**Background**

A paper converter's packing line sends out loaded pallets. Operators wrap them by hand, tie off the film's end and leave loose tails that catch in the store's conveyors. The line needs a fully automatic rotary arm pallet stretch wrapper: the pallet stands still while an arm carries the film round it. The maker is a steel fabricator with about 90 staff and will build 30 machines a year.

**Goals**

- Wrap loads on 1,200 x 800 mm pallets to EN 13698-1, up to 2,000 kg and 1,750 mm high with the pallet.
- Up to 50 turns a minute.
- Film stretch adjustable from 50 to 300% at full speed.
- Cover at least 60 mm of the pallet's height, so that load and pallet hold together.
- Start, fasten and cut the film without an operator, and leave no loose tail.
- Any conveyor roller can be changed without dismantling the conveyor.

**Constraints**

- Clear height 4,100 mm; fenced floor area 3,500 mm along the line by 3,100 mm across.
- Complete machine no heavier than 3,200 kg.
- Neighbouring conveyors: roller tops at 540 mm, 24 m/min.
- Film rolls: 500 mm wide, 250 mm across, 76 mm core, 20 kg.
- Supply: 400 V three-phase, 10 kW; air at 6 bar.
- Indoor hall with paper dust. No oil or grease may reach the goods.
- If its suspension fails, the film unit may drop no more than 100 mm.
- Safety to EN 415-6. Fence and control cabinet are supplied separately.
- Works cost below EUR 50,000. No moulds or press tools can be paid for at this volume, and two fitters do the final assembly.

The designer's answer:

**What 50 turns a minute does**

At 5.24 rad/s, each kilogram 1.2 m from the axis pulls outward with 33 N. I estimate 127 kg for the film carriage, so it pulls with about 4.1 kN. When it is low, 1.9 m below the boom, that gives 7.8 kN m at the mast's head; the mast's own mass brings it to about 11 kN m. This load comes and goes with every pallet, so fatigue at the welds sizes the arm.

**Holding the arm over the line**

A single column beside the line would have to stand outside the 2,780 mm swept circle. With an arm of about 700 kg hung 1.6 m away, its foot would carry 11 kN m at rest. I choose four posts. Two girders crossing in the middle would block the cables on the arm's axis, so each of my four girders runs past the middle and butts on the next. The rhombus between them takes a 716 mm slewing ring.

The girders are welded boxes, 230 x 390 mm in 6.35 mm S235, at about 60 kg/m. IPE 360 beams weigh about the same, but the ring's plate is welded to the girders' sides, and an open beam that slim would twist under it. HEA 360 beams weigh 112 kg/m; over 8.5 m they would add some 440 kg to my 2,800 kg estimate and break the mass limit. The boxes taper toward the posts, which leaves 44 mm above the counterweight. At full depth they would foul it.

The sealed four-point ring hangs the arm on 36 M12 screws. The mast's moment alone would put 4 x 11,000 / (36 x 0.598) = 2.0 kN on the worst one. The ring's seats on frame and boom are faced after welding.

A toothed ring and pinion would need open grease above the goods. I use a 40 mm wide HTD 14M belt from 32 to 176 teeth. The 4 kW gearmotor gives 720 N m at the arm, and 1,300 N m at its peak. With an estimated inertia of 780 kg m², starting takes 780 x 5.24 / 1,300 = 3.1 s.

**Boom, mast and balance**

Two 9.53 mm S355 cheeks carry mast and counterweight. Alone, at 145 mm deep, they would see 165 N/mm². A lid and a floor welded between them make a box, which brings this to 38 N/mm² before the side beams help.

Without a counterweight, about 8 kN would rotate on the portal. Ten steel plates of 17.8 kg balance it. With a full film roll the arm stays about 30 kg m heavy on the mast's side, or 0.8 kN. The counterweight hangs higher than the carriage's low position, so a rotating couple remains for ring and posts.

The mast is a 180 x 200 mm folded C. Profile rails would need machined seats over 2 m of mast. To keep the cost down, ten catalogue cam followers run on bright flat bars instead. The bars are welded in pairs on a gauge bar, and eccentric studs take up the play.

A 40 mm AT10 belt lifts the carriage; a chain would need oil beside the film. With its roll the carriage weighs about 1.25 kN, and the drive gives 1.9 kN at 0.25 m/s. A finger rests on the belt. If the belt goes slack, a sprung pawl swings into a rack of 40 mm pitch.

**Stretching the film, and ending it**

One turn needs 4 m of film, or 3.3 m/s. Two 82.55 mm rollers with TPU sleeves stretch it between them. Gears would fix the ratio, so each roller has its own motor. The fast one needs 770 rpm and has 850. The slow one needs 514 rpm at 50% stretch and has 600. Their rated torques of 10.5 and 11 N m give over 250 N at the film. Corners raise the demand to 3.8 m/s, just above the fast roller's 3.7 m/s; a sprung dancer gives the difference and its sensor corrects the speed.

A brushed-down tail can come loose, so I weld it. An air gripper holds the start with 18 N m on each finger, or 150 N at the pads' middle, 120 mm out. A rodless cylinder gathers the last half turn to a rope with 125 N, so that the jaws catch it all. The weld arm's 60 N m, less about 11 for the weight of its head, act over 620 mm and press the 508 mm band with about 79 N. The bar rocks on its middle to lie flat. A hot wire then cuts the web.

The counter plate behind the film folds away after the weld. Its own weight needs under 15 N m, and the actuator gives 60; the film's drag on it is to be tested. Film and welder tilt it with 225 N x 0.415 m = 93 N m; two bearings 36.6 mm apart take 2.5 kN each, so the actuator doesn't.

**Getting film onto the pallet**

The low carriage must pass above the conveyor, which puts the film's lower edge at 695 mm. A pallet on the rollers ends at 684 mm, so the film would miss it. Five blades therefore rise between the rollers and lift it 90 mm.

Four air cylinders would each need a 103 mm bore for 5 kN and would not rise together under an offset load. I use two crankshafts joined by a chain. At mid stroke the load needs 19.6 kN x 0.05 m = 981 N m, plus the frame; the gearmotor gives 1,250. At both ends the cranks stand at dead centre and the load puts no torque on them.

Twenty 88.9 mm chained rollers carry the pallet. Rolling resistance of 5% is 981 N, and the drive gives 78 / 0.0445 = 1,750 N. The far rail's top flange turns outward, so a roller can tip up there and draw out.

**Making and feeding it**

At 30 a year, frames are laser-cut, folded or sawn, then welded and powder coated. Flat parts and bends replace castings. Carriage decks are 15.88 mm aluminium; the upper one's bearing seats and motor pilots are bored in one set-up. Gearmotors, ring, belts, cylinders, sensors and conveyor rollers are bought.

Cables and one air line climb a post, cross a girder and enter a slip ring on the axis. They run inside the boom and down the mast, then reach the carriage through an energy chain of 75 mm radius. A folded wall backs the chain against centrifugal force.

**Building it up**

The lift goes down first, and the conveyor is lowered over its blades. Clamp stand, posts and top frame follow, then ring, boom and belt drive. The counterweight is bolted to the boom next. The carriage enters the mast from below on the bench; then the mast is hung, and hoist motor and belt go on. The mast's pin holes are drilled through mast and boom together once it hangs plumb. In service, the film's mandrel is drawn up and a new roll slides in from the side.

**Check against the brief**

- Pallet and 2,000 kg: met for the drives. With about 100 kg of frame the lift needs 1,030 of its 1,250 N m, and the conveyor 981 of 1,750 N. The strength of cranks, shafts and blades under an off-centre load has still to be worked out.
- Load height: met. The film's upper edge reaches 2,595 mm; a raised 1,750 mm load ends at 2,380 mm.
- 50 turns a minute: missed. The drive gives them, but the weld margins below are too thin. Weld fatigue and portal sway at that speed are to be tested.
- Stretch of 50 to 300%: met for speed; film force at 300% is to be tested. Below about 29% the arm must slow down.
- Pallet cover: to be tested. It is 79 mm at the film's full width, less what the film narrows when stretched. If its lower edge draws in by more than 19 mm, the lift needs longer cranks.
- Automatic start, weld and cut without a tail: to be tested.
- Roller change: met, with the chain cover off and that roller's chains and bolts undone.
- Height: met, 3,688 of 4,100 mm. Floor area: met, about 3,080 x 2,780 mm of 3,500 x 3,100 mm with the arm turning.
- Mass: to be weighed. The 2,800 kg estimate leaves 400 kg, from which the thicker plate and the ballast asked for below must still come.
- Line height and speed: met, 540 mm and 24 m/min. Film roll: met, 500 x 250 mm on a 76 mm core fits between the decks.
- Supply: met for 400 V and 6 bar; 10 kW isn't shown. As the arm reaches full speed it takes 1,300 x 5.24 = 6.8 kW, and the film and hoist motors up to 2.3 kW, so 9.1 kW before losses. These must be added, and the arm started more gently if the sum passes 10 kW.
- Clean goods: missed. Belts drive the arm and the carriage, and the ring is sealed, but oil-filled gearmotors also sit above the line. Before release each of these needs a drip tray, which on the arm must hold its oil at full speed too. There, 1.3 m from the axis, oil is pressed outward with 3.6 times its weight and would climb out of an open tray, so the trays' shape, volume and fixing have to be worked out. No tray catches what runs down a shaft onto belt or film, so the arm's and the stretch rollers' gearmotors are ordered with a second shaft seal and a leak chamber between. With the trays on, it is to be tested that the goods stay clean.
- Drop below 100 mm: to be tested for a broken belt, with about 50 mm expected. Missed if the hoist's shaft or gears break, because the belt then stays taut and the catch doesn't act. Before release the carriage needs a catch that falling speed trips, whatever the belt does; the drop it allows has to be worked out and tested.
- EN 415-6: to be assessed with the fence.
- Paper dust: open. Ring and cam followers are sealed, but dust on the weld band or hot wire could catch fire, and a way to keep it off must be found before release.
- Two fitters: not shown. The lifts and hours of final assembly have to be planned.
- Works cost: not costed. Folded plate, cam followers and catalogue drives serve it, and no made part needs a mould or press tool, but parts and hours must be priced against EUR 50,000 before release.

The thin margins are at welds. I estimate 77 N/mm² at the mast's track welds against a fatigue limit of 81, and just under 40 at the boom box's weld ends against 41. A broken weld here would throw the mast, and for that EN 1993-1-9 asks a factor of 1.35: 81 / 1.35 = 60 and 41 / 1.35 = 30 N/mm². Before release, thicker plate in mast and boom must bring the stresses down to these, with its own pull and more ballast reckoned in, and strain gauges on the first machine must confirm both. The model still has the thinner plate and the smaller ballast, and it lacks the catch tripped by falling speed and the drip trays.

design.py (build123d, millimetres) builds the pieces and their assembly, and ends with product, the parts list, where each made piece names the folder of its shop programs. Its other words: bodies: what moves as one, the first standing still; joins: how the copies of a body hold; joints: a tree, each at 0 in the pose drawn; stops: copies that meet at the end of a range; loops: pins that close a linkage; couples: gears, screws, belts and cables; followers: pushed along until they touch; springs: their two ends; cables: drawn only; order: each copy with the way it comes from, and how far; show: about six seconds of the product at work; carries: the load of its use; yearly: how many are made in a year; spec: the ratings, loads, sizes and flows of such a product; drives: what moves each axis; tools: tool points with their payload. Part 1 of 6:

FILE: design.py
"""Rotary arm pallet stretch wrapper: one film head, counterweight, clamp stand, roller conveyor and pallet lift."""

import math
from functools import cache

from build123d import *


# Sheet and plate as stocked, and the inside bend radius of each
T2, T3, T5, T6, T8, T10, T13, T16, T19, T25 = 1.9, 3.04, 4.76, 6.35, 7.94, 9.53, 12.7, 15.88, 19.05, 25.4
TUBE_WALL, BEAM_WALL = 3, 5
BEND_R = {T2: 2, T3: 4, T5: 6, T6: 8}
CLEAR = {5: 5.5, 6: 6.6, 8: 9, 10: 11, 12: 13.5, 16: 17.5, 20: 22}  # ISO 273
PITCH = {5: 0.8, 6: 1, 8: 1.25, 10: 1.5, 12: 1.75, 16: 2, 18: 1, 20: 2.5}  # M18 is the fine thread of the sensors
XP, XM, YP, YM, UP, DOWN = (1, 0, 0), (-1, 0, 0), (0, 1, 0), (0, -1, 0), (0, 0, 1), (0, 0, -1)
SIDES = (1, -1)
LOCK_WASHER_T, LUG_REACH, LUG_H = 0.7, 12, 8  # earth points
THICK_WASHER_T = 4  # on slots and wide holes

# Portal: a pinwheel of four girders. In a girder's frame x runs out to its post, and y away from the arm's axis.
TOP, GIRDER_W, GIRDER_H, GIRDER_NECK, TAPER_X = 3600, 230, 390, 250, 545
LONG_ANGLE, SKEW, GIRDER_Y, POST_X = 17.3, 108.2, 530, 1600
POST_ANGLES = [LONG_ANGLE + turn for turn in (0, SKEW, 180, 180 + SKEW)]
GIRDER_IN, GIRDER_OUT = GIRDER_Y - GIRDER_W / 2, GIRDER_Y + GIRDER_W / 2
POST_W, POST_D = GIRDER_W - 2 * (T6 + T3), 200  # shims fill the play at the head and in the sleeve
LOWER_W, LOWER_D = POST_W - 2 * (T6 + T3), POST_D - 2 * (T6 + T3)
FOOT_Z, SLEEVE_Z, LOWER_TOP, SLOT_W, SLOT_TOP = 100, 1490, 1900, 110, 1640
UPPER_SEAM, LOWER_SEAM, ROW_PITCH = -25, -40, 100
HEAD_ROW, SLEEVE_ROW = (-55, 3240), (5, 1535)  # x and lowest z of four bolts
SPARE_ROW_Z, STOP_POSTS = SLEEVE_ROW[1] - 2 * ROW_PITCH, (2, 3)  # the lowest spare hole of these posts takes a stop button
STUDS, STUD_L, FOOT_EARTH = [(150, 55), (-125, 160), (-125, -160)], 150, (-130, -60)
LIFTING_EYES = [(POST_X + 66, GIRDER_Y + s * 74) for s in SIDES]
BRIDGE_W, BRIDGE_H, BRIDGE_L, BRIDGE_BRIM = 110, 80, 1090, 38
BRIDGE_BOLTS = [(s * (BRIDGE_W / 2 + 22), 520) for s in SIDES]

# Arm drive: four-point ball ring 20 0644 and an HTD 14M belt
RING_OD, RING_RACE, RING_ID, RING_H, RING_STEP = 716, 644, 572, 44.5, 11.5
RING_OUTER_PCD, RING_INNER_PCD, RING_BOLTS, RING_Z = 690, 598, 36, 3234
PILOT_H, PILOT_PLAY = 2.4, 0.2  # the ring's seats are faced so deep, which leaves a recess round it and a spigot at each end of its bore
PLATE_Z, FLANGE_Z = RING_Z + PILOT_H - T25, RING_Z + RING_STEP + PILOT_H - T25
SEAT_BORE, SEAT_CLAMP_PCD, PLATE_CLAMP_PCD = 480, 510, 770  # the circles of the screws that hold the work while it is faced
WHEEL_Z = RING_Z + RING_H + RING_STEP
WHEEL_TEETH, PINION_TEETH, BELT_PITCH, BELT_W, GROOVE_R, GROOVE_DEPTH = 176, 32, 14, 40, 4.5, 6.2  # for the stock belt of 3360
WHEEL_R, PINION_R = (round(n * BELT_PITCH / math.pi / 2 - 1.4, 1) for n in (WHEEL_TEETH, PINION_TEETH))
WHEEL_BORE, WHEEL_PCD, WHEEL_SCREWS, DOWEL_D, DOWEL_L, PINION_W = 630, 664, 8, 10, 60, 54  # screws and dowels lie a whole number of teeth apart
DOWEL_SLOT = (12, DOWEL_D + 0.05)  # length and width
CARRIER_D, CARRIER_TOP = 800, WHEEL_Z - PILOT_H + T16
BELT_Z = CARRIER_TOP + T25
GROOVE_FLARE, TIP_R = 12, 1.5
DRIVE_AT, SHELF_Z, JACK_X, JACK_Z, JACK_L, GEARBOX_BACK = (861, 241), 3375, 697, 48, 60, 130  # the jack screw has 15 mm left to tension the belt
DRIVE_FEET = [(x, y) for x in (-105, 105) for y in (-40, 40)]  # the inner two bolts hang between the belt's runs, with room for a socket
HOME_AT, HOME_REACH, SENSOR_GAP = (-400, 190), 45, 3
HUB_D, DRUM_D, CENTRE_TUBE_D, SLIP_Z, SLIP_PCD, SLIP_SCREW_Y = 636, 550, 88.9, 3400, 165, 30
MOUNT_H, HUB_EARTH = 15, (0, 65)
SLIP_H = TOP + BRIDGE_H - T5 - MOUNT_H - SLIP_Z

# Boom: y runs from the mast to the counterweight
ARM_ANGLE, BOOM_TOP, BEAM_H, BEAM_X, BEAM_END = -5, 3160, 120, 215, 745
BOOM_HOLE_D, BOOM_HOLE_PITCH, BOOM_HOLES, TIE_Y = 60, 108, 13, 760
BOOM_SLOT_X, BOOM_SLOT_W = 150, 40
BOOM_D, BOX_ENDS, BOX_ARC = 145, (-1074, 420), 150  # a lid and a floor close the cheeks into a box, which takes the mast's 11 kN m at 50 rpm to the hub
WEIGHT_Y, WEIGHT_D, WEIGHT_FLARE, WEIGHT_Z, WEIGHT_TOP = 1090, 175, 32, 2300, 3215
WEIGHT_BOLTS = [(900, -50), (900, -100), (1010, -50), (1010, -100), (1055, -295), (1055, -350)]  # y, and z from the boom's top
BALLAST, BALLAST_W, BALLAST_H, BALLAST_STUD_L, COVER_SCREW_X = 10, 164, 876, 200, 80  # nuts on two studs clamp the stack, whatever its plates measure
WEIGHT_PLUG = (55, 110)

# Mast and hoist: the origin lies on the mast's middle line, y points to the load
MAST_R, MAST_W, MAST_D, MAST_SLOT, MAST_Z, MAST_TOP = 1180, 180, 200, 94, 915, 3200
MAST_X, MAST_Y = MAST_W / 2, MAST_D / 2
CHEEK_X = {1: MAST_X, -1: MAST_X + T3}  # mast and counterweight lie on the front cheek, and a shim fills the play at the rear one
MAST_BOLT_Y, MAST_BOLT_Z, MAST_PINS, MAST_PIN_D = 40, (3110, 3060, 2990, 2850), [(70, 3140), (70, 2820)], 14
HOIST_Y, HOIST_Z, IDLER_Z, HOIST_R, HOIST_BELT_W, HOIST_BELT_T, HOIST_TEETH, HOIST_PITCH = -90, 3080, 1000, 43.65, 40, 3, 28, 10  # AT10
HOIST_SHAFT_D, HOIST_SHAFT_X, HOIST_KEYS, HOIST_FLANGE = 25.4, (-235, 140), (0, -180), 30
HOIST_RANGE, BUFFER_H, BUFFER_AT, LIMIT_X, LIMIT_Z = (-10, 1410), 30, (38, 55), -37, (958, 2883)
DUCT_Z, DUCT_TOP = 1010, 2660
TRACK_W, TRACK_X, TRACK_Z, TRACK_TOP = 31.75, MAST_SLOT / 2 + 0.4, 1000, 2790
HEAD_CUT, NUT_BAR_Y, NUT_BAR_Z = (-38, HOIST_Z - 60), MAST_BOLT_Y - 20, (MAST_PINS[1][1] - 25, MAST_PINS[0][1] + 25)
FRONT_TRACK_TOP, NUT_PLATE_NOTCH = HEAD_CUT[1] - 10, 2900  # the carriage's weight lies toward the front half, which takes most of the mast's moment
RACK_Y, RACK_Z, RACK_PITCH, RACK_TEETH, RACK_DEPTH = (18, 46), 1280, 40, 37, 12  # the fall catch's rack
FOOT_SCREWS, FORK_Z, FORK_W, FORK_STUD_X = [(y, MAST_Z + 45) for y in (-40, 40)], 940, 50, 11  # the fork has 12 mm left to tension the belt
LINK_X, LINK_W, LINK_H, LINK_PITCH, LINK_BEND, LINK_EARS = MAST_X + T19, 60, 35, 50, 36, (32, 52)  # energy chain
RISING_LINKS, BOW_LINKS, FALLING_LINKS, LINK_FIXED = 12, 4, 15, (-70, 1620)
LINK_MOVING = (LINK_FIXED[0] + LINK_PITCH / math.tan(math.radians(LINK_BEND / 2)), LINK_FIXED[1] + (RISING_LINKS - FALLING_LINKS) * LINK_PITCH)
CHAIN_WALL_Z, CHAIN_WALL_TOP, CHAIN_WALL_GAP, CHAIN_WALL_SCREWS = 2060, 2800, 3, [(-70, z) for z in (2115, 2515)]

# Carriage
DECK_LOW, DECK_HIGH, SPINE_W, SPINE_TOP = 673, 1237, 150, 1480  # inner faces of the two decks
SPINE_IN = HOIST_Y - HOIST_R - HOIST_BELT_T - T8
RIB_X, RIB_Z, RIB_TAIL_Y = 33, MAST_Z + T6 + BUFFER_H - HOIST_RANGE[0], -119
WHEEL_D, WHEEL_W, WHEEL_COLLAR_D, WHEEL_LEVELS, BOSS_D = 40, 20, 22, (1100, 1360), 31.75  # cam followers KRE40
WHEEL_Y, PAD_LEVELS, PAD_HOLE_D, PAD_PLAY = MAST_Y - T5 - T6 - WHEEL_D / 2 - 0.1, (1100, 1455), 14, 0.4
WHEELS = [(s * WHEEL_Y, z) for s in SIDES for z in WHEEL_LEVELS] + [(-WHEEL_Y, 1150)]  # the low outer ones, in tandem, take 5.5 kN of centrifugal force and yaw
KEY_HOLE_D = 14.5  # the mast has a hole in line with each wheel's stud: a key turns its eccentric, and a spanner locks its nut through the inner windows
PAD_BOSS_D, PAD_BOSS_L, PAD_SET = 22.225, 25, 2  # a screw pushes each side pad out of its boss; it stands so far out, and has 5 mm left
CLAMP_Z, CLAMP_L, CLAMP_W, CLAMP_H, CLAMP_PITCH = 1290, 160, 65, 15, 170  # a standard AT10 clamp plate on each end of the belt, 16 teeth each
CLAMP_SCREWS = [(x, z) for x in (-24.5, 24.5) for z in (-55, 55)]
SPACER_SCREWS = [(x, z + s * CLAMP_PITCH / 2) for s in SIDES for x, z in CLAMP_SCREWS]
# Fall catch: a finger rests on the taut belt. When the belt goes slack, a spring swings the pawl into the rack, within 50 mm of fall
CATCH_AT, CATCH_SWING, CATCH_SHAFT_D, CATCH_BORE, CATCH_SCREW, CATCH_PLAY = (-8, 1395), 13, 22.225, 22.5, 6, 0.4
PAWL_X, FINGER_D, CATCH_TAIL = 74, 12.7, (32, -85)
FINGER_AT = (HOIST_Y - HOIST_R + FINGER_D / 2 - CATCH_AT[0], 145)
TIE_RODS, TIE_ROD_W, DECK_SCREW, DECK_POST, DECK_POST_D = [(265, -128), (360, -128)], 19.05, (215, -125), (472, 72), 38.1
# The film runs from the roll behind the spine, back round the entry idler, 190 deg round the slow roller and 200 deg round the fast one, out and back round
# the dancer, past the return idler and the roping wheel, and leaves by the exit idler. The arm turns clockwise, so the web trails in front of the welder.
IDLERS, IDLER_D, IDLER_WALL, STUB_H, END_FLOAT = [(-120, -145), (175, -145)], 44.45, 1.6, 10, 1.5  # each roller's upper bearing floats
ENTRY_IDLER, RETURN_IDLER, EXIT_IDLER = (410, -125), (238, 97), (-165, 228)
STRETCH_AT, STRETCH_D, STRETCH_TUBE, STRETCH_WALL, STRETCH_Z, STRETCH_L = [(335, -55), (450, 0)], 82.55, 69.85, 3.175, 690, 510
JOURNAL_FITS = (0.01, -0.01)  # the lower seat is pressed into its bearing, the upper one slides
JOURNAL_D, SPIGOT_D, SPIGOT_L, STRETCH_KEY_Z, MOTOR_SCREW, MOTOR_PILOT = 20, 15, 56, 46, 26, 36
DANCER_AT, DANCER_L, DANCER_REST, DANCER_SWING, DANCER_SHAFT_D, BUSH_D = (200, -50), 100, 120, 40, 19.05, 24
LEVER_W, LEVER_TAIL, LEVER_Z, CAM_R, SPRING_Z, SPRING_SPAN, STOP_D = 28, 70, (674.7, 1221), 45, 643, 150, 19.05
FILM_AT, FILM_D, FILM_W, CORE_L, CORE_D, PLUG_H, MANDREL_D = (-363, 47), 250, 500, 510, 76, 17, 31.75  # 500 mm stretch film on a 76 mm core; cores to 525 long go in
FILM_SEAT = PLUG_H + (CORE_L - FILM_W) / 2
MANDREL_L, MANDREL_HOLE = 600, 32.1
FILM_SCREWS, MODULE_SCREWS = [(-165, -135), (-228, -130)], [(x, z) for x in (-210, -130) for z in (1392, 1485)]
MODULE_FLOOR = 1375  # a key passes under it to the upper wheel
ROPE_AT, ROPE_TURN, ROPE_STROKE, ROPE_Z, ROPE_RISE = (159, 183), -102, 400, 1207, 52  # the stroke gathers the web to 100 mm, within the jaws' pads
ROPE_FACE, ROPE_END_SCREW, ROPE_SCREW = 28, 10, 15
HEIGHT_CELL, MODULE_EARTH = (-150, 1522), (-100, 1380)
GUIDE_SCREWS, GUARD_SCREW_Z = [(205, 25), (205, 65)], (740, 1170)
WELD_X, WELD_PIVOT, WELD_BAR, WELD_Z, WELD_SWING, WELD_Y = 300, (293, 1560), 50.8, 940, 20, 513
PIVOT_FLANGE, PIVOT_PLAY, ANCHOR_EYE_W, ANCHOR_PLAY = 1.5, 0.6, 16, 1  # end play of the weld arm and of its cylinder's eye between the brackets
WELD_GAP = WELD_BAR + 2 * PIVOT_FLANGE + PIVOT_PLAY
WELD_FEET, WELD_ANCHOR, WELD_EYE, WELD_STROKE = (30, 110), (30, 1345), (243, 1430), 40
SHIELD_W, SHIELD_H, SHIELD_SCREW, SEAL_L, BAND_SCREW, CUTTER_AT = 164, 550, 38, 520, 225, (-66, 160)
SEAL_GAP, SEAL_D, SEAL_PIVOT, SEAL_PLAY, WAVE_GAP, BAND_RAIL, BAND_H = 5, 31.75, 22, 0.1, 0.7, 8.5, 10.7  # the seal bar rocks on its middle
SEAL_ROCK, SEAL_FORK = round(math.degrees(2 * SEAL_GAP / SEAL_L), 1), T25 + SEAL_PLAY + WAVE_GAP

# Clamp stand
STAND_X, STAND_Y, STAND_H, LEG_W, CABINET_Z = (-115, 487), -715, 400, 63.5, 125
STAND_TOP, APRON_Z, STAND_LUG_X = STAND_H + T19, 368, 465
BRACKET_Y, BRACKET_X, BRACKET_TOP, GUSSET_OFFSET = -697, (-60, 325), 575, 66
BUSH_HOLE, HOSE_WAY, CABINET_WAY, LIFT_WAY_Z = 50, (400, -723), (390, 200), 130  # cable ways
COUNTER_AT, COUNTER_Y, COUNTER_L, COUNTER_W, COUNTER_PAD = (245, 525), -634.4, 680, 60, 6
HOUSING_GAP, HOUSING_D, HOUSING_SCREWS, COUNTER_END_D, COUNTER_KEY = 14, 101.6, [(x, z) for x in (-38, 38) for z in (-18, 18)], 20, (92, 32)
HOUSING_L, CLIP_PLAY, CLIP_GROOVE = COUNTER_Y - HOUSING_GAP - BRACKET_Y, 0.2, (23.9, 1.3)
STITCHES, STITCH_L, STITCH_PITCH = 6, 20, 105
JAW_X, JAW_HALF, JAW_Z, JAW_Y, JAW_L, JAW_W, JAW_SWING = 28, 35, 610, -738, 205, 88, 80
JAW_PAD, JAW_PAD_L, JAW_PAD_Z, JAW_SCREWS, FINGER_T, FINGER_MODULE = 3, 150, 120, (48, 70), 20, 2
JAW_FACE = JAW_PAD - JAW_HALF - 0.15  # the shut pads squeeze each other by 0.3
GRIPPER_SCREWS, GRIPPER_FOOT = [(x, z) for x in (-45, 45) for z in (-120, -60)], -140
ACTUATOR_H, DOOR_SCREWS = 74, [(x, z) for x in (-94, 466) for z in (150, 305)]
LOCK_AT, VALVE_SCREWS = (125, 315), [(x, 260) for x in (60, 260)]

# Conveyor: rollers of 88.9 with twin sprockets for 10B-1 chain
ROLLER_TOP, ROLLER_D, CHAIN_PITCH, CHAIN_LANES, SPROCKET_R = 540, 88.9, 15.875, (498, 520), 35
ROLLER_Z, MID_PITCH, END_PITCH = ROLLER_TOP - ROLLER_D / 2, 8.5 * CHAIN_PITCH, 10.5 * CHAIN_PITCH
HALF_ROW = [(k + 0.5) * MID_PITCH for k in range(5)] + [4.5 * MID_PITCH + k * END_PITCH for k in range(1, 6)]
ROLLER_X = [-x for x in reversed(HALF_ROW)] + HALF_ROW
RAIL_Y, RAIL_Z, RAIL_H, RAIL_FLANGE, RAIL_L = 575, 385, 150, 35, 2980
END_LEG_X, MID_LEG_X, LEG_Z, END_LEG_BOLTS, MID_LEG_BOLTS = 1455, 857, 90, (415, 450), (40, 421)
CELL_X, CELL_Z, CELL_SCREWS = (-1190, -690, 690, 1190), 553, (425, 465)
FAR_FLANGE, COVER_TOP, COVER_SCREWS, COVER_SCREW_Y = 30, ROLLER_TOP + 12, (-1355, -405, 405, 1355), 20  # the far rail's top flange turns outward
COVER_LIP_Y, COVER_LIP_Z = -91, COVER_TOP - 26
COVER_SLOT_L, EDGE_BREAK = 10, 0.4  # the chain cover's slots, and the chamfer on the long edges of cover and rails
REFLECTOR_Y, REFLECTOR_SCREW = 515, 25
AIR_X, BOX_X, BOX_SCREWS, BOX_SCREW_Z, RAIL_EARTH_X = 1355, 1105, (1025, 1245), 440, 1305
CONVEYOR_DRIVE, CONVEYOR_FLANGE, CONVEYOR_CASE, HANGER_Y = (-1290, 281.5), 40, 62, 470
TIE_W, HANGER_X, HANGER_SPANS = 38.1, ROLLER_X[1], (MID_LEG_BOLTS[0], 85)  # the gearmotor hangs on a cross tie of its own
TAKE_UP, CHAIN_JACK_X = (-5, 15), CONVEYOR_DRIVE[0] - 96  # it slides so far in slots, and a jack screw holds it against the chain's pull

# Pallet lift, inside
LIFT_X, LIFT_Y, LIFT_Z, LIFT_TOP, LIFT_WEB_Y = 620, 400, 70, 290, 190
CRANK_X, CRANK_Z, CRANK_R, CRANK_Y, CAM_D, LIFT_DROP, LIFT_SHAFT_D = 27 * 25.4 / 2, 175, 50, 256, 52, 10, 38.1  # a whole number of chain pitches apart, the shafts turn in step
CRANK_PLAY, END_SEAT, HUB_R, SLIT_W = 0.07, 62, 40, 2
PINCH_X, PINCH_L, PINCH_DEPTH, NOTCH_W, NOTCH_X = 22, 70, 34, 12.7, 15.7  # each crank's pinch screw lies in a notch across the shaft, so that the crank cannot creep
CRANK_ANGLE = math.degrees(math.acos(1 - LIFT_DROP / CRANK_R))
LIFT_BEAM_Y, LIFT_BEAM_W, LIFT_BEAM_H, LIFT_BEAM_L = 314, 50.8, 101.6, 1110  # the beams pass the cranks by 7 mm
LIFT_BEAM_Z = CRANK_Z - CRANK_R + LIFT_DROP + CAM_D / 2 + T10
BLADE_X, BLADE_Z = [k * MID_PITCH for k in range(-4, 5, 2)], LIFT_BEAM_Z + LIFT_BEAM_H
COLUMN_X, COLUMN_Y, COLUMN_D, COLUMN_L, LIFT_STUD, LIFT_FLANGE = 578, 285, 31.75, 350, (660, 365), 45
# The cam rollers keep the frame level. Two thin guides, a bush and a fork, only keep it in place: a column may lean 1.8 deg in them, and the fork takes any spacing.
GUIDE_Z, GUIDE_BORE, GUIDE_HALF, GUIDE_BOLT_Y, FORK_SPARE = BLADE_Z + 35, COLUMN_D + 0.3, (28, 53), 38, 4
LIFT_CHAIN_Y, LIFT_SPROCKET_R, LIFT_TEETH, LIFT_KEYS = 115, 72, 20, ((-105, 110), (142, 63))
CAM_STUD_D, CAM_W, CAM_COLLAR, CAM_TRACK_W = 20, 24, 0.8, 38  # cam followers KR52
LIFT_SWITCH_Z = [round(LIFT_BEAM_Z - T19 / 2 + end) for end in (-LIFT_DROP, 2 * CRANK_R - LIFT_DROP)]  # down and up

# The work: a Euro pallet to EN 13698-1 with paper rolls
PALLET_L, PALLET_W, PALLET_H, PAPER_D, PAPER_H = 1200, 800, 144, 295, 500

# Flange bearings: bolt pitch, bolt hole, height, flange thickness, housing depth, inner ring's end
UCFL = {HOIST_SHAFT_D: (99, 16, 68, 13, 27, 36), LIFT_SHAFT_D: (144, 16, 100, 15, 36, 51)}
SEAT_6005, SEAT_6004, SEAT_6001 = 46.98, 41.98, 27.985  # housing bores of the ball bearings, N7
# Keys by shaft: width, height, depth in the shaft. DIN 6885 on metric shafts, and ANSI B17.1 square keys on the 1 and 1.5 in shafts
KEY = {SPIGOT_D: (5, 5, 3), COUNTER_END_D: (6, 6, 3.5), HOIST_SHAFT_D: (6.35, 6.35, 3.58), LIFT_SHAFT_D: (9.525, 9.525, 5.37), 40: (12, 8, 5)}


# ---------------------------------------------------------------- sketch and feature helpers

def outline(*corners, mode=Mode.ADD):
    """A polygon in the open sketch; a corner (x, y, r) is rounded."""
    face = Face(Wire.make_polygon([c[:2] for c in corners]))
    for x, y, r in (c for c in corners if len(c) == 3):
        face = face.fillet_2d(r, [face.vertices().sort_by_distance((x, y, 0))[0]])
    add(face, mode=mode)


def rect(x0, x1, y0, y1, r=0, mode=Mode.ADD):
    outline(*[(x, y, r) if r else (x, y) for x, y in ((x0, y0), (x1, y0), (x1, y1), (x0, y1))], mode=mode)


def window(x0, x1, y0, y1, r=12):
    rect(x0, x1, y0, y1, r, Mode.SUBTRACT)


def discs(d, *centres, mode=Mode.ADD):
    with Locations(*centres):
        Circle(d / 2, mode=mode)


def holes(d, *centres):
    discs(d, *centres, mode=Mode.SUBTRACT)


def strip(t, *points, r=None):
    """The section of a folded sheet that lies to the left of these points, with its bend radii."""
    line = [Vector(p) for p in points]
    ways = [(b - a).normalized() for a, b in zip(line, line[1:])]
    right, left = [], []
    for p, a, b in zip(line, ways[:1] + ways, ways + ways[-1:]):
        q = p + Vector(-a.Y - b.Y, a.X + b.X) * (t / (1 + a.dot(b)))
        turn = a.cross(b).Z
        radii = [((r or BEND_R[t]) + t * (turn * s > 0),) if abs(turn) > 1e-6 else () for s in SIDES]
        right.append((p.X, p.Y, *radii[0]))
        left.append((q.X, q.Y, *radii[1]))
    outline(*right, *reversed(left))


def keyed_bore(d, play=0.02):
    """A bore with its keyway toward +y."""
    w, h, sunk = KEY[d]
    holes(d + play, (0, 0))
    window(-w / 2, w / 2, 0, d / 2 + h - sunk + 0.3, 0)


def teeth(radius, count, groove_r, depth):
    """A wheel with round-bottomed grooves."""
    Circle(radius)
    with PolarLocations(radius - depth + groove_r, count):
        Circle(groove_r, mode=Mode.SUBTRACT)


def spur(module, count, backlash=0.1):
    """A 20 deg spur gear with a tooth toward -x; each flank is an arc through three points of its involute."""
    pitch = module * count / 2
    base, root = pitch * math.cos(math.radians(20)), pitch - 1.25 * module
    roll = [(r, math.tan(math.acos(base / r)) - math.acos(base / r)) for r in (base, pitch, pitch + module)]
    halves = [(r, math.degrees((math.pi * module - backlash) / 4 / pitch + roll[1][1] - turn)) for r, turn in roll]
    edges = []
    for k in range(count):
        middle = 180 + 360 * k / count
        rise, fall = ([polar(r, middle + s * half) for r, half in halves] for s in (-1, 1))
        feet = [polar(root, middle + turn) for turn in (-halves[0][1], halves[0][1], 360 / count - halves[0][1])]
        edges += [Edge.make_three_point_arc(*flank) for flank in (rise, fall)]
        edges += [Edge.make_line(a, b) for a, b in ((feet[0], rise[0]), (rise[2], fall[2]), (fall[0], feet[1]), feet[1:])]
    add(Face(Wire.combine(edges)[0]))


def htd_groove():
    """Half a groove of the arm's pulley, along x: its floor, both ends of its flank, the end of the tip's arc, and that arc's centre."""
    centre, flank = Vector(WHEEL_R - GROOVE_DEPTH + GROOVE_R, 0), Vector(polar(1, GROOVE_FLARE))
    normal = flank.rotate(Axis.Z, 90)
    start = centre + normal * (GROOVE_R + TIP_R)
    length = math.sqrt(start.dot(flank) ** 2 + (WHEEL_R - TIP_R) ** 2 - start.length ** 2) - start.dot(flank)
    tip = start + flank * length
    return Vector(WHEEL_R - GROOVE_DEPTH, 0), centre + normal * GROOVE_R, tip - normal * TIP_R, tip.normalized() * WHEEL_R, tip


def band(a, ra, b, rb, mode=Mode.ADD):
    """The outline of a belt round two circles."""
    a, b = Vector(a), Vector(b)
    way = (b - a).normalized()
    angle = math.degrees(math.acos((ra - rb) / (b - a).length))
    n, m = way.rotate(Axis.Z, angle), way.rotate(Axis.Z, -angle)
    add(Face(Wire([Edge.make_line(a + n * ra, b + n * rb), Edge.make_three_point_arc(b + n * rb, b + way * rb, b + m * rb),
                   Edge.make_line(b + m * rb, a + m * ra), Edge.make_three_point_arc(a + m * ra, a - way * ra, a + n * ra)])), mode=mode)


def block(x0, x1, y0, y1, z0, z1, r=0, mode=Mode.ADD):
    """A box in the open part, its edges chamfered by r."""
    box = Solid.make_box(x1 - x0, y1 - y0, z1 - z0, Plane((x0, y0, z0)))
    add(box.chamfer(r, None, box.edges()) if r else box, mode=mode)


def rod(d, at, way, length, r=0, mode=Mode.ADD):
    """A cylinder in the open part, its rims chamfered by r."""
    solid = Solid.make_cylinder(d / 2, length, Plane(at, z_dir=way))
    add(solid.chamfer(r, None, solid.edges().filter_by(GeomType.CIRCLE)) if r else solid, mode=mode)


def bore(d, at, way, length):
    rod(d, at, way, length, mode=Mode.SUBTRACT)


def tapped(d, at, way, depth):
    """A blind tapped hole, drilled three pitches deeper at the core size."""
    bore(d, at, way, depth)
    bore(round(d - PITCH[d], 1), at, way, depth + 3 * PITCH[d])


def keyseat(d, z, length):
    """A key seat on the +y side of a shaft along z."""
    w, _, sunk = KEY[d]
    add(Solid.extrude(Plane((0, d / 2 - sunk, z), UP, YP) * slot_face(length, w), (0, 2 * sunk, 0)), mode=Mode.SUBTRACT)


def slot_face(length, width):
    with BuildSketch() as slot:
        SlotOverall(length, width)
    return slot.face()


def motor(d, at, way, length):
    """A ribbed three-phase motor with its fan cowl."""
    plane = Plane(at, z_dir=way)
    rod(d - 6, at, way, 14, 2)
    rod(d - 22, at, way, length - 10)
    with BuildSketch(plane.offset(20)) as ribs:
        with PolarLocations(d / 2 - 10, 20, 9):
            Rectangle(12, 4)
    extrude(ribs.sketch, amount=0.62 * length - 20)
    rod(d, plane.origin + plane.z_dir * (0.62 * length), way, 0.38 * length, d / 12)


def thread(d, at, way, length, male=False, pitch=None):
    return {"male": male, "d": d, "pitch": pitch or PITCH[d], "from": list(at), "to": list(Vector(at) + Vector(way) * length)}


def tap(piece):
    """The tapped holes of a bought unit."""
    for t in THREADS[piece]:
        if not t["male"]:
            way = Vector(t["to"]) - Vector(t["from"])
            bore(t["d"], t["from"], way, way.length)


def circle_of(d, count, start=0):
    return [polar(d / 2, start + 360 * k / count) for k in range(count)]


def polar(r, angle, centre=(0, 0)):
    return centre[0] + r * math.cos(math.radians(angle)), centre[1] + r * math.sin(math.radians(angle))


def square_of(half, centre=(0, 0)):
    return [(centre[0] + half * a, centre[1] + half * b) for a in SIDES for b in SIDES]


def row(x, z, count=4, pitch=ROW_PITCH):
    return [(x, z + k * pitch) for k in range(count)]


def butt(y, skew):
    """Where a girder's line at y meets the inner face of the next girder."""
    return (y * math.cos(math.radians(skew)) - GIRDER_IN) / math.sin(math.radians(skew))


def soffit(x):
    """The underside of a girder, from its top."""
    return -GIRDER_H + max(x - TAPER_X, 0) * (GIRDER_H - GIRDER_NECK) / (POST_X - POST_D / 2 - TAPER_X)


def shelf_edge(y):
    """Where the short girder's outer face runs in the long girder's frame."""
    return (GIRDER_OUT + y * math.cos(math.radians(SKEW))) / math.sin(math.radians(SKEW))


SHELF_CORNERS = [(shelf_edge(GIRDER_IN), GIRDER_IN), (shelf_edge(-46), -46), (1010, 186), (1010, GIRDER_IN)]
SKIRT_WAY = Vector(SHELF_CORNERS[2]) - Vector(SHELF_CORNERS[1])
LEVER_POST = polar(LEVER_TAIL, DANCER_REST - 90, DANCER_AT)
SPRING_POST = (LEVER_POST[0], LEVER_POST[1] + SPRING_SPAN)
DANCER_SENSOR = polar(CAM_R, DANCER_REST - 90 - DANCER_SWING / 2, DANCER_AT)
WELD_REACH = Vector(0, *WELD_EYE) - Vector(0, *WELD_ANCHOR)
SPRING_D, SPRING_WIRE, SPRING_HOOK = 20, 3, 5.55  # the hook's wire lies so far beyond the middle of its post
SPRING_L = SPRING_SPAN + 2 * SPRING_HOOK
CATCH_POST = (CATCH_AT[0] + CATCH_TAIL[0], CATCH_AT[1] + CATCH_TAIL[1])
CATCH_ANCHOR, CATCH_ARM_X, CATCH_SPRING_X = (CATCH_POST[0], CATCH_POST[1] + SPRING_SPAN), RIB_X - CATCH_PLAY - T6, LEVER_Z[0] - SPRING_Z - RIB_X
CATCH_WIRE = 2.5
CATCH_HOOK = SPRING_HOOK - (SPRING_WIRE - CATCH_WIRE) / 2
CATCH_SPRING_L = SPRING_SPAN + 2 * CATCH_HOOK
ROPE_ENDS = [polar(s * ROPE_END_SCREW, ROPE_TURN + 90, ROPE_AT) for s in SIDES]
WHEEL_SCREWS_AT, WHEEL_DOWELS = circle_of(WHEEL_PCD, WHEEL_SCREWS, 180 / WHEEL_SCREWS), circle_of(WHEEL_PCD, 2, 90)
SEAT_CLAMPS, PLATE_CLAMPS = circle_of(SEAT_CLAMP_PCD, 6), circle_of(PLATE_CLAMP_PCD, 4, SKEW / 2)
WELD_PARKED = (Vector(0, *WELD_EYE) - Vector(0, *WELD_PIVOT)).rotate(Axis.X, -WELD_SWING) + Vector(0, *WELD_PIVOT)
WELD_TRAVEL = WELD_REACH.length - (WELD_PARKED - Vector(0, *WELD_ANCHOR)).length  # the rest of the stroke presses the band on the counter plate
# The seat of the buffer that takes the parked weld arm's centrifugal force
PARK_Y = round(WELD_PIVOT[0] - WELD_BAR / 2 / math.cos(math.radians(WELD_SWING)) - (WELD_PIVOT[1] - DECK_HIGH - T16 / 2 + 13) * math.tan(math.radians(WELD_SWING)) - BUFFER_H, 2)
JAW_PIVOTS = [(JAW_X + s * JAW_HALF, JAW_Z) for s in SIDES]

# Threads of the bought units, in each one's own coordinates
THREADS = {
    "Slewing outer ring": [thread(12, (x, y, 0), UP, 24) for x, y in circle_of(RING_OUTER_PCD, RING_BOLTS)],
    "Rubber mount": [thread(8, (0, 0, 0), DOWN, 12, True), thread(8, (0, 0, MOUNT_H), DOWN, 8)],
    "Arm gearmotor": [thread(12, (x, y, 0), UP, 24) for x, y in DRIVE_FEET],
    "Arm gearmotor shaft": [thread(12, (0, 0, BELT_Z - PINION_W / 2 + 1 - SHELF_Z), UP, 28)],
    "Slip ring housing": [thread(8, (0, s * SLIP_SCREW_Y, SLIP_H), DOWN, 16) for s in SIDES],
    "Hoist gearmotor": [thread(8, (x, y, 0), UP, 16) for x, y in square_of(HOIST_FLANGE)],
    "Hoist pulley": [thread(8, (0, -22, 31), YP, 10)],
    "Hoist bearing ring": [thread(6, (0, -19, 31), YP, 7)],
    "Lift bearing ring": [thread(8, (0, -29, 44), YP, 11)],
    "Lift sprocket": [thread(8, (0, -35, 26), YP, 17)],
    "Lift gearmotor": [thread(12, (x, y, 0), UP, 24) for x, y in square_of(LIFT_FLANGE)],
    "Conveyor gearmotor": [thread(8, (x, y, 0), DOWN, 16) for x, y in square_of(CONVEYOR_FLANGE)],
    "Drive sprocket": [thread(6, (0, 22, -17), YM, 13)],
    "Upright gearmotor": [thread(6, (x, y, 0), UP, 14) for x, y in square_of(MOTOR_SCREW)],
    "Angle gearmotor": [thread(6, (x, y, 0), UP, 14) for x, y in square_of(MOTOR_SCREW)],
    "Roller axle": [thread(12, (0, 0, s * (RAIL_Y - T5)), (0, 0, -s), 25) for s in SIDES],
    "Levelling foot": [thread(20, (0, 0, 35), UP, 115, True)],
    "Proximity switch": [thread(18, (0, 0, 0), DOWN, 9, True)],
    "Home switch": [thread(18, (0, 0, 0), DOWN, HOME_REACH, True)],
    "Deck sensor": [thread(18, (0, 0, 0), DOWN, T19, True)],
    "Photocell": [thread(18, (0, 0, 0), DOWN, 22, True)],
    "Reflector": [thread(5, (s * REFLECTOR_SCREW, 0, 0), UP, 11) for s in SIDES],
    "Buffer": [thread(8, (0, 0, 0), DOWN, 10, True)],
    "Guide wheel stud": [thread(18, (0, 0, -17.5), DOWN, 19, True, 1.5)],
    "Guide wheel nut": [thread(18, (0, 0, 0), UP, 9, pitch=1.5)],
    "Cam roller stud": [thread(CAM_STUD_D, (0, 0, -24), DOWN, 17, True, 1.5)],
    "Belt clamp": [thread(8, (x, y, 0), UP, CLAMP_H) for x, y in CLAMP_SCREWS],
    "Carriage module": [thread(6, (x, 0, z - SPINE_TOP), YP, 12) for x, z in MODULE_SCREWS],
    "Star knob": [thread(10, (0, 0, 0), DOWN, 18, True)],
    "Spring post": [thread(10, (0, 0, 0), DOWN, 14, True)],
    "Lever post": [thread(10, (0, 0, 0), DOWN, 9, True)],
    "Catch post": [thread(10, (0, 0, 0), DOWN, 6, True)],
    "Roping cylinder": [thread(5, (0, s * ROPE_END_SCREW, z), way, 12) for s in SIDES for z, way in ((0, UP), (DECK_HIGH - DECK_LOW, DOWN))],
    "Roping slide": [thread(5, (ROPE_FACE, 0, s * ROPE_SCREW), XM, 9) for s in SIDES],
    "Weld band": [thread(5, (0, s * BAND_SCREW, 0), UP, BAND_RAIL) for s in SIDES],
    "Hot wire cutter": [thread(6, (0, s * CUTTER_AT[1], 0), UP, 14) for s in SIDES],
    "Rack actuator": [thread(8, (x, y, 0), DOWN, 16) for x, y in HOUSING_SCREWS],
    "Gripper body": [thread(8, (x, y, 0), UP, 18) for x, y in GRIPPER_SCREWS],
    **dict.fromkeys(("Right finger", "Left finger"), [thread(8, (0, y, 0), DOWN, FINGER_T) for y in JAW_SCREWS]),
    "Valve terminal": [thread(6, (x, 0, z), YM, 12) for x, z in VALVE_SCREWS],
    "Connection box": [thread(6, (x - BOX_X, 0, 0), YP, 12) for x in BOX_SCREWS],
    "Door lock": [thread(19, (0, 0, 0), DOWN, 8, True, 1)],
    "Door lock nut": [thread(19, (0, 0, 0), UP, 4, pitch=1)],
    "Moving bracket": [thread(6, (x, 0, -LINK_W / 2), UP, 8) for x in LINK_EARS],
    "Stop button": [thread(16, (0, 0, 0), DOWN, 16, True, 1)],
}


# ---------------------------------------------------------------- posts

def make_upper_post_back():
    with BuildPart() as post:
        with BuildSketch(Plane.XY.offset(SLEEVE_Z)):
            strip(T6, (UPPER_SEAM, -POST_W / 2), (POST_D / 2, -POST_W / 2), (POST_D / 2, POST_W / 2), (UPPER_SEAM, POST_W / 2))
        extrude(amount=TOP - T6 - SLEEVE_Z)
        with BuildSketch(Plane.XZ):
            discs(CLEAR[16], *row(*SLEEVE_ROW, 7, ROW_PITCH / 2))
        extrude(amount=POST_W, both=True, mode=Mode.SUBTRACT)
        with BuildSketch(Plane.YZ):
            discs(CLEAR[16], *row(0, SLEEVE_ROW[1]))
            discs(22, (0, TOP - 35))
        extrude(amount=POST_D, mode=Mode.SUBTRACT)
    return post.part


def make_upper_post_front():
    with BuildPart() as post:
        with BuildSketch(Plane.XY.offset(SLEEVE_Z)):
            strip(T6, (UPPER_SEAM, POST_W / 2), (-POST_D / 2, POST_W / 2), (-POST_D / 2, -POST_W / 2), (UPPER_SEAM, -POST_W / 2))
        extrude(amount=TOP - T6 - SLEEVE_Z)
        with BuildSketch(Plane.XZ):
            discs(CLEAR[16], *row(*HEAD_ROW))
        extrude(amount=POST_W, both=True, mode=Mode.SUBTRACT)
        with BuildSketch(Plane.YZ):
            rect(-SLOT_W / 2, SLOT_W / 2, SLEEVE_Z - 50, SLOT_TOP, 25)
            rect(-SLOT_W / 2, SLOT_W / 2, TOP - 220, TOP - 50, 25)  # cable way
        extrude(amount=-POST_D, mode=Mode.SUBTRACT)
    return post.part


def make_lower_post_back():
    with BuildPart() as post:
        with BuildSketch(Plane.XY.offset(FOOT_Z)):
            strip(T6, (LOWER_SEAM, -LOWER_W / 2), (LOWER_D / 2, -LOWER_W / 2), (LOWER_D / 2, LOWER_W / 2), (LOWER_SEAM, LOWER_W / 2))
        extrude(amount=LOWER_TOP - FOOT_Z)
        with BuildSketch(Plane.XZ):
            discs(CLEAR[16], *row(SLEEVE_ROW[0], SPARE_ROW_Z, 6))
        extrude(amount=POST_W, both=True, mode=Mode.SUBTRACT)
        with BuildSketch(Plane.YZ):
            discs(CLEAR[16], *row(0, SPARE_ROW_Z, 6))
        extrude(amount=POST_D, mode=Mode.SUBTRACT)
    return post.part


def make_lower_post_front():
    with BuildPart() as post:
        with BuildSketch(Plane.XY.offset(FOOT_Z)):
            strip(T6, (LOWER_SEAM, LOWER_W / 2), (-LOWER_D / 2, LOWER_W / 2), (-LOWER_D / 2, -LOWER_W / 2), (LOWER_SEAM, -LOWER_W / 2))
        extrude(amount=LOWER_TOP - FOOT_Z)
        with BuildSketch(Plane.YZ):
            rect(-SLOT_W / 2, SLOT_W / 2, FOOT_Z - 50, SLOT_TOP + 60, 25)
        extrude(amount=-POST_D, mode=Mode.SUBTRACT)
    return post.part


def make_nut_bar():
    with BuildPart() as bar:
        with BuildSketch():
            rect(-20, 20, -30, 3 * ROW_PITCH + 30, 5)
            holes(16, *row(0, 0))
        extrude(amount=T19)
    return bar.part


def make_post_shim():  # the fitter packs each gap to suit; the pack is drawn as one sheet
    """Its lower end stands out of the joint as a grip."""
    with BuildPart() as shim:
        with BuildSketch():
            rect(-20, 20, -60, 3 * ROW_PITCH + 28, 12)
            holes(CLEAR[16], *row(0, 0))
        extrude(amount=T3)
    return shim.part


def make_post_foot():
    with BuildPart() as foot:
        with BuildSketch():
            outline((-155, -198, 25), (108, -122, 20), (108, 0, 10), (180, 25, 25), (180, 85, 25), (100, 125, 20), (-155, 198, 25))
            holes(CLEAR[20], *STUDS)
            holes(6, FOOT_EARTH)
        extrude(amount=T13)
    return foot.part


def make_floor_plate():
    with BuildPart() as plate:
        with BuildSketch():
            outline((-160, -185, 25), (-10, -235, 30), (180, 20, 30), (175, 100, 25), (-70, 260, 30), (-160, 190, 25))
            holes(20, *STUDS)
            holes(CLEAR[16], (-15, -195), (-60, 215))  # M16 floor anchors
        extrude(amount=T13)
    return plate.part


# ---------------------------------------------------------------- top frame

def web_outline(skew, y):
    """A girder's web that stands between y and y + T6, with its bolt holes and the row of cable tie holes."""
    start, neck, end = max(butt(y, skew), butt(y + T6, skew)), POST_X - POST_D / 2, POST_X + POST_D / 2 - 14
    outline((start, 0), (start, -GIRDER_H), (TAPER_X, -GIRDER_H), (neck + 12, soffit(neck + 12), 6), (neck + 12, -GIRDER_H, 10), (end, -GIRDER_H, 10), (end, 0))
    holes(CLEAR[16], *row(POST_X + HEAD_ROW[0], HEAD_ROW[1] - TOP))
    holes(22, *[(x, soffit(x) + 38) for x in (1440, 1235, 1030, 825, 300, 95, -110, -315) if x > start + 40])


def outer_windows():
    outline((1000, -80, 20), (1000, -260, 20), (1420, -200, 20), (1420, -80, 20), mode=Mode.SUBTRACT)
    window(550, 680, -310, -65, 20)


def make_long_outer_web():
    with BuildPart() as web:
        with BuildSketch():
            web_outline(SKEW, GIRDER_OUT - T6)
            outer_windows()
            window(200, 330, -325, -45, 20)
            holes(14, (175, -115))
            window(-500, -50, -325, -145, 20)
        extrude(amount=T6)
    return web.part


def make_long_inner_web():
    with BuildPart() as web:
        with BuildSketch():
            web_outline(SKEW, GIRDER_IN)
            window(1080, 1340, -205, -80, 20)
            window(800, 930, -200, -65, 20)
            holes(22, (730, -40), (730, -205))
            window(-250, 130, -290, -90, 20)
        extrude(amount=T6)
    return web.part


def make_short_outer_web():
    with BuildPart() as web:
        with BuildSketch():
            web_outline(180 - SKEW, GIRDER_OUT - T6)
            outer_windows()
            window(-170, 230, BELT_Z - TOP - 32, BELT_Z - TOP + 32)  # belt way
            window(-120, 120, -190, -60, 20)
        extrude(amount=T6)
    return web.part


def make_short_inner_web():
    with BuildPart() as web:
        with BuildSketch():
            web_outline(180 - SKEW, GIRDER_IN)
            window(1080, 1340, -205, -80, 20)
            window(-270, 305, BELT_Z - TOP - 32, BELT_Z - TOP + 32)  # belt way
            window(-120, 120, -190, -60, 20)
        extrude(amount=T6)
    return web.part


def girder_plan(skew, end):
    a, b = GIRDER_IN + T6, GIRDER_OUT - T6
    outline((butt(a, skew), a), (end, a), (end, b), (butt(b, skew), b))


def make_long_girder_top():
    with BuildPart() as top:
        with BuildSketch():
            girder_plan(SKEW, POST_X + POST_D / 2)
            holes(6, *BRIDGE_BOLTS)
        extrude(amount=T6)
    return top.part


def make_short_girder_top():
    with BuildPart() as top:
        with BuildSketch():
            girder_plan(180 - SKEW, POST_X + POST_D / 2)
            holes(CLEAR[20], *LIFTING_EYES)  # room for the 27 mm shank of a DIN 580 eye bolt
        extrude(amount=T6)
    return top.part


def girder_bottom(skew):
    end = POST_X - POST_D / 2 - 3
    with BuildPart() as bottom:
        with BuildSketch(Plane.XZ):
            strip(T6, (-700, -GIRDER_H), (TAPER_X, -GIRDER_H), (end, soffit(end)))
        extrude(amount=-GIRDER_OUT)
        with BuildSketch():
            girder_plan(skew, POST_X)
        extrude(amount=-GIRDER_H, mode=Mode.INTERSECT)
    return bottom.part


def make_long_girder_bottom():
    return girder_bottom(SKEW)


def make_short_girder_bottom():
    return girder_bottom(180 - SKEW)


def make_lifting_pad():
    with BuildPart() as pad:
        with BuildSketch():
            RectangleRounded(56, 56, 6)
            holes(16, (0, 0))  # for an M16 eye bolt
        extrude(amount=T19)
    return pad.part

def make_bearing_plate():
    """The rhombus between the four girders, its corners clipped for the welds. The slewing ring's seat is faced after welding."""
    near, far = -butt(GIRDER_IN, 180 - SKEW), -butt(GIRDER_IN, SKEW)
    corners = [Vector(near, GIRDER_IN), Vector(-far, GIRDER_IN), Vector(-near, -GIRDER_IN), Vector(far, -GIRDER_IN)]
    clipped = [c + (corners[(k + s) % 4] - c).normalized() * 70 for k, c in enumerate(corners) for s in (-1, 1)]
    with BuildPart() as plate:
        with BuildSketch():
            outline(*[(c.X, c.Y) for c in clipped])
            holes(HUB_D + 16, (0, 0))
            holes(CLEAR[12], *circle_of(RING_OUTER_PCD, RING_BOLTS))
            holes(18, HOME_AT)
            holes(CLEAR[8], *PLATE_CLAMPS)
        extrude(amount=T25)
        bore(RING_OD + PILOT_PLAY, (0, 0, T25), DOWN, PILOT_H)
    return plate.part


def make_motor_shelf():
    with BuildPart() as shelf:
        with BuildSketch():
            outline(*SHELF_CORNERS)
            with Locations(DRIVE_AT):
                SlotOverall(100, 64, mode=Mode.SUBTRACT)
                with Locations(*DRIVE_FEET):
                    SlotOverall(36, CLEAR[12], mode=Mode.SUBTRACT)
        extrude(amount=T13)
    return shelf.part


def make_belt_skirt():
    with BuildPart() as skirt:
        with BuildSketch():
            outline((4, 0), (4, -107), (SKIRT_WAY.length - 8, -107, 15), (SKIRT_WAY.length - 8, 0))
        extrude(amount=T6)
    return skirt.part


def make_jack_lug():
    with BuildPart() as lug:
        with BuildSketch():
            outline((-30, 0), (30, 0), (22, JACK_Z + 22, 10), (-22, JACK_Z + 22, 10))
            holes(12, (0, JACK_Z))
        extrude(amount=T13)
    return lug.part


def make_bridge():
    """A hat section across the top frame; through two rubber mounts it keeps the slip ring's housing from turning."""
    x, y = BRIDGE_W / 2 - T5, BRIDGE_L / 2
    with BuildPart() as bridge:
        with BuildSketch(Plane.XZ):
            strip(T5, (-BRIDGE_W / 2 - BRIDGE_BRIM, 0), (-x, 0), (-x, BRIDGE_H - T5), (x, BRIDGE_H - T5), (x, 0), (BRIDGE_W / 2 + BRIDGE_BRIM, 0))
        extrude(amount=y, both=True)
        with BuildSketch():
            discs(CLEAR[6], *[(a, s * b) for a, b in BRIDGE_BOLTS for s in SIDES])
            discs(CLEAR[8], *[(0, s * SLIP_SCREW_Y) for s in SIDES])
        extrude(amount=BRIDGE_H, mode=Mode.SUBTRACT)
    return bridge.part


def make_pulley_ring():
    """Half the width of the arm's HTD 14M pulley. Two dowels centre both halves and line up their grooves: one in a reamed hole, and one in a radial slot,
    which takes up their spacing and the aluminium's growth on the steel flange. Hole and slot are cut in one set-up with the teeth."""
    floor, root, flank, land, tip = htd_groove()
    crest = tip + (flank + land - tip * 2).normalized() * TIP_R
    half = [Edge.make_line(root, flank), Edge.make_three_point_arc(flank, crest, land)]
    pitch, below = 360 / WHEEL_TEETH, lambda p: Vector(p.X, -p.Y)
    tooth = [Edge.make_three_point_arc(below(root), floor, root), *half, *[edge.mirror(Plane.XZ) for edge in half],
             Edge.make_three_point_arc(land, polar(WHEEL_R, pitch / 2), below(land).rotate(Axis.Z, pitch))]
    with BuildPart() as ring:
        with BuildSketch():
            add(Face(Wire.combine([edge.rotate(Axis.Z, k * pitch) for k in range(WHEEL_TEETH) for edge in tooth])[0]))
            holes(WHEEL_BORE, (0, 0))
            holes(CLEAR[8], *WHEEL_SCREWS_AT)
            holes(DOWEL_D + 0.02, WHEEL_DOWELS[0])
            with Locations(WHEEL_DOWELS[1]):
                SlotOverall(*DOWEL_SLOT, rotation=90, mode=Mode.SUBTRACT)
        extrude(amount=T25, dir=UP)
    return ring.part


def ring_seat(d, thick, bolt_d):
    """A plate that is faced for one end of the slewing ring's inner ring, round a spigot that enters its bore."""
    with BuildPart() as seat:
        with BuildSketch():
            Circle(d / 2)
            holes(SEAT_BORE, (0, 0))
            holes(bolt_d, *circle_of(RING_INNER_PCD, RING_BOLTS))
            holes(CLEAR[8], *SEAT_CLAMPS)
        extrude(amount=thick)
        with BuildSketch(Plane.XY.offset(thick)) as faced:
            Circle(d / 2)
            holes(RING_ID - PILOT_PLAY, (0, 0))
        extrude(faced.sketch, amount=-PILOT_H, mode=Mode.SUBTRACT)
    return seat.part


def make_pulley_flange():
    """Takes the heads of the screws that hang the arm, carries the pulley's rings, and keeps the belt from running off their lower edge."""
    with BuildPart() as flange:
        add(ring_seat(CARRIER_D, T16, CLEAR[12]))
        for d, spots in ((8, WHEEL_SCREWS_AT), (DOWEL_D, WHEEL_DOWELS)):
            for x, y in spots:
                bore(d, (x, y, 0), UP, T16)
    return flange.part


# ---------------------------------------------------------------- boom and counterweight

def make_hub_flange():
    return ring_seat(HUB_D, T25, 12)


def make_hub_drum():
    with BuildPart() as drum:
        with BuildSketch():
            Circle(DRUM_D / 2)
            holes(DRUM_D - 2 * T6, (0, 0))
        extrude(amount=FLANGE_Z - BOOM_TOP - T13)
    return drum.part


def make_hub_plate():
    with BuildPart() as plate:
        with BuildSketch():
            Circle(DRUM_D / 2 + 25)
            holes(CENTRE_TUBE_D - 20, (0, 0))
            holes(6, HUB_EARTH)
        extrude(amount=T13)
    return plate.part


def make_home_flag():
    with BuildPart() as flag:
        with BuildSketch():
            outline((0, -20), (185, -20, 8), (185, 20, 8), (0, 20))
        extrude(amount=T6)
    return flag.part


def make_centre_tube():
    with BuildPart() as tube:
        with BuildSketch():
            Circle(CENTRE_TUBE_D / 2)
            holes(CENTRE_TUBE_D - 2 * BEAM_WALL, (0, 0))
        extrude(amount=SLIP_Z - T10 - BOOM_TOP - T13)
    return tube.part


def make_slip_ring_seat():
    with BuildPart() as seat:
        with BuildSketch():
            Circle(SLIP_PCD / 2 + 14)
            holes(CENTRE_TUBE_D - 20, (0, 0))
            holes(8, *circle_of(SLIP_PCD, 4, 60))
        extrude(amount=T10)
    return seat.part


def make_boom_cheek():
    """The inner wall of a beam, with the gussets that carry mast and counterweight."""
    back, front, end = -MAST_R - 35, -MAST_R + MAST_Y + 50, WEIGHT_Y - 4
    with BuildPart() as cheek:
        with BuildSketch():
            outline((back, 45), (back, -130), (-MAST_R + 5, -130, 8), (-MAST_R + 5, -335, 10), (front - 55, -390, 15), (front, -350, 20), (front, -235, 130),
                    (-680, -BOOM_D, 600), (700, -BOOM_D, 200), (1020, -165, 130), (1020, -380, 30), (end, -380, 10), (end, 0), (-930, 0, 300), (-1060, 45, 60))
            holes(CLEAR[12], *[(MAST_BOLT_Y - MAST_R, z - BOOM_TOP) for z in MAST_BOLT_Z], *WEIGHT_BOLTS)
            holes(MAST_PIN_D, *[(y - MAST_R, z - BOOM_TOP) for y, z in MAST_PINS])  # drilled through cheek and mast together, once the mast hangs plumb on its bolts
            holes(BOOM_HOLE_D, *[(k * BOOM_HOLE_PITCH, -BEAM_H / 2) for k in (-2, -1, 1, 2)])
        extrude(amount=T10)
    return cheek.part


def boom_beam(side, mast_end, mast_tip, windows, slots):
    """A channel along y, open toward the cheek, its flanges mitred at both ends."""
    root, bend = CHEEK_X[side] + T10, BEAM_X - T5 - BEND_R[T5]
    points = [(side * root, -BEAM_H), (side * BEAM_X, -BEAM_H), (side * BEAM_X, 0), (side * root, 0)]
    with BuildPart() as beam:
        with BuildSketch(Plane.XZ):
            strip(T5, *points[::side])
        extrude(amount=MAST_R + 100, both=True)
        with BuildSketch():
            outline(*[(side * x, y) for x, y in ((root, mast_tip), (bend, mast_end), (BEAM_X, mast_end), (BEAM_X, BEAM_END), (bend, BEAM_END), (root, WEIGHT_Y - 10))])
        extrude(amount=-BEAM_H, mode=Mode.INTERSECT)
        with BuildSketch(Plane.YZ):
            with Locations((0, -BEAM_H / 2)), GridLocations(BOOM_HOLE_PITCH, 0, BOOM_HOLES, 1):
                Circle(BOOM_HOLE_D / 2)
            for y in windows:
                rect(y - 45, y + 45, -(BEAM_H + BOOM_HOLE_D) / 2, -(BEAM_H - BOOM_HOLE_D) / 2, 8)
        extrude(amount=side * BEAM_X, mode=Mode.SUBTRACT)
        with BuildSketch(Plane.XY.offset(-BEAM_H)):
            for start, end in slots:
                with Locations((side * BOOM_SLOT_X, (start + end) / 2)):
                    SlotOverall(end - start, BOOM_SLOT_W, rotation=90)
        extrude(amount=T5, mode=Mode.SUBTRACT)
    return beam.part


def make_front_beam():
    return boom_beam(1, -1020, -MAST_R - 30, (-925, -805), ((-900, -500), (-170, -30)))


def make_rear_beam():
    return boom_beam(-1, -BEAM_END, -900, (), ((-720, -500), (-170, -30)))  # ends short of the hoist motor


def box_plate(cut_back, *hand_holes):
    """Lies between the cheeks and is welded to both along its whole length. Each end is cut back in an arc, so that its load runs out softly."""
    with BuildPart() as plate:
        with BuildSketch():
            rect(-CHEEK_X[-1], CHEEK_X[1], *BOX_ENDS)
            for y, way in zip(BOX_ENDS, SIDES):
                holes(BOX_ARC, (0, y + way * (cut_back - BOX_ARC / 2)))
            for y, length, width in hand_holes:
                with Locations((0, y)):
                    SlotOverall(length, width, rotation=90, mode=Mode.SUBTRACT)
        extrude(amount=T10)
    return plate.part


def make_boom_lid():
    """The slip ring's cables and the earth screw come through its slot."""
    return box_plate(45, (25, 140, 70))


def make_boom_floor():
    """The mast's cables leave the box through the arc at its end."""
    return box_plate(75, (50, 200, 90))
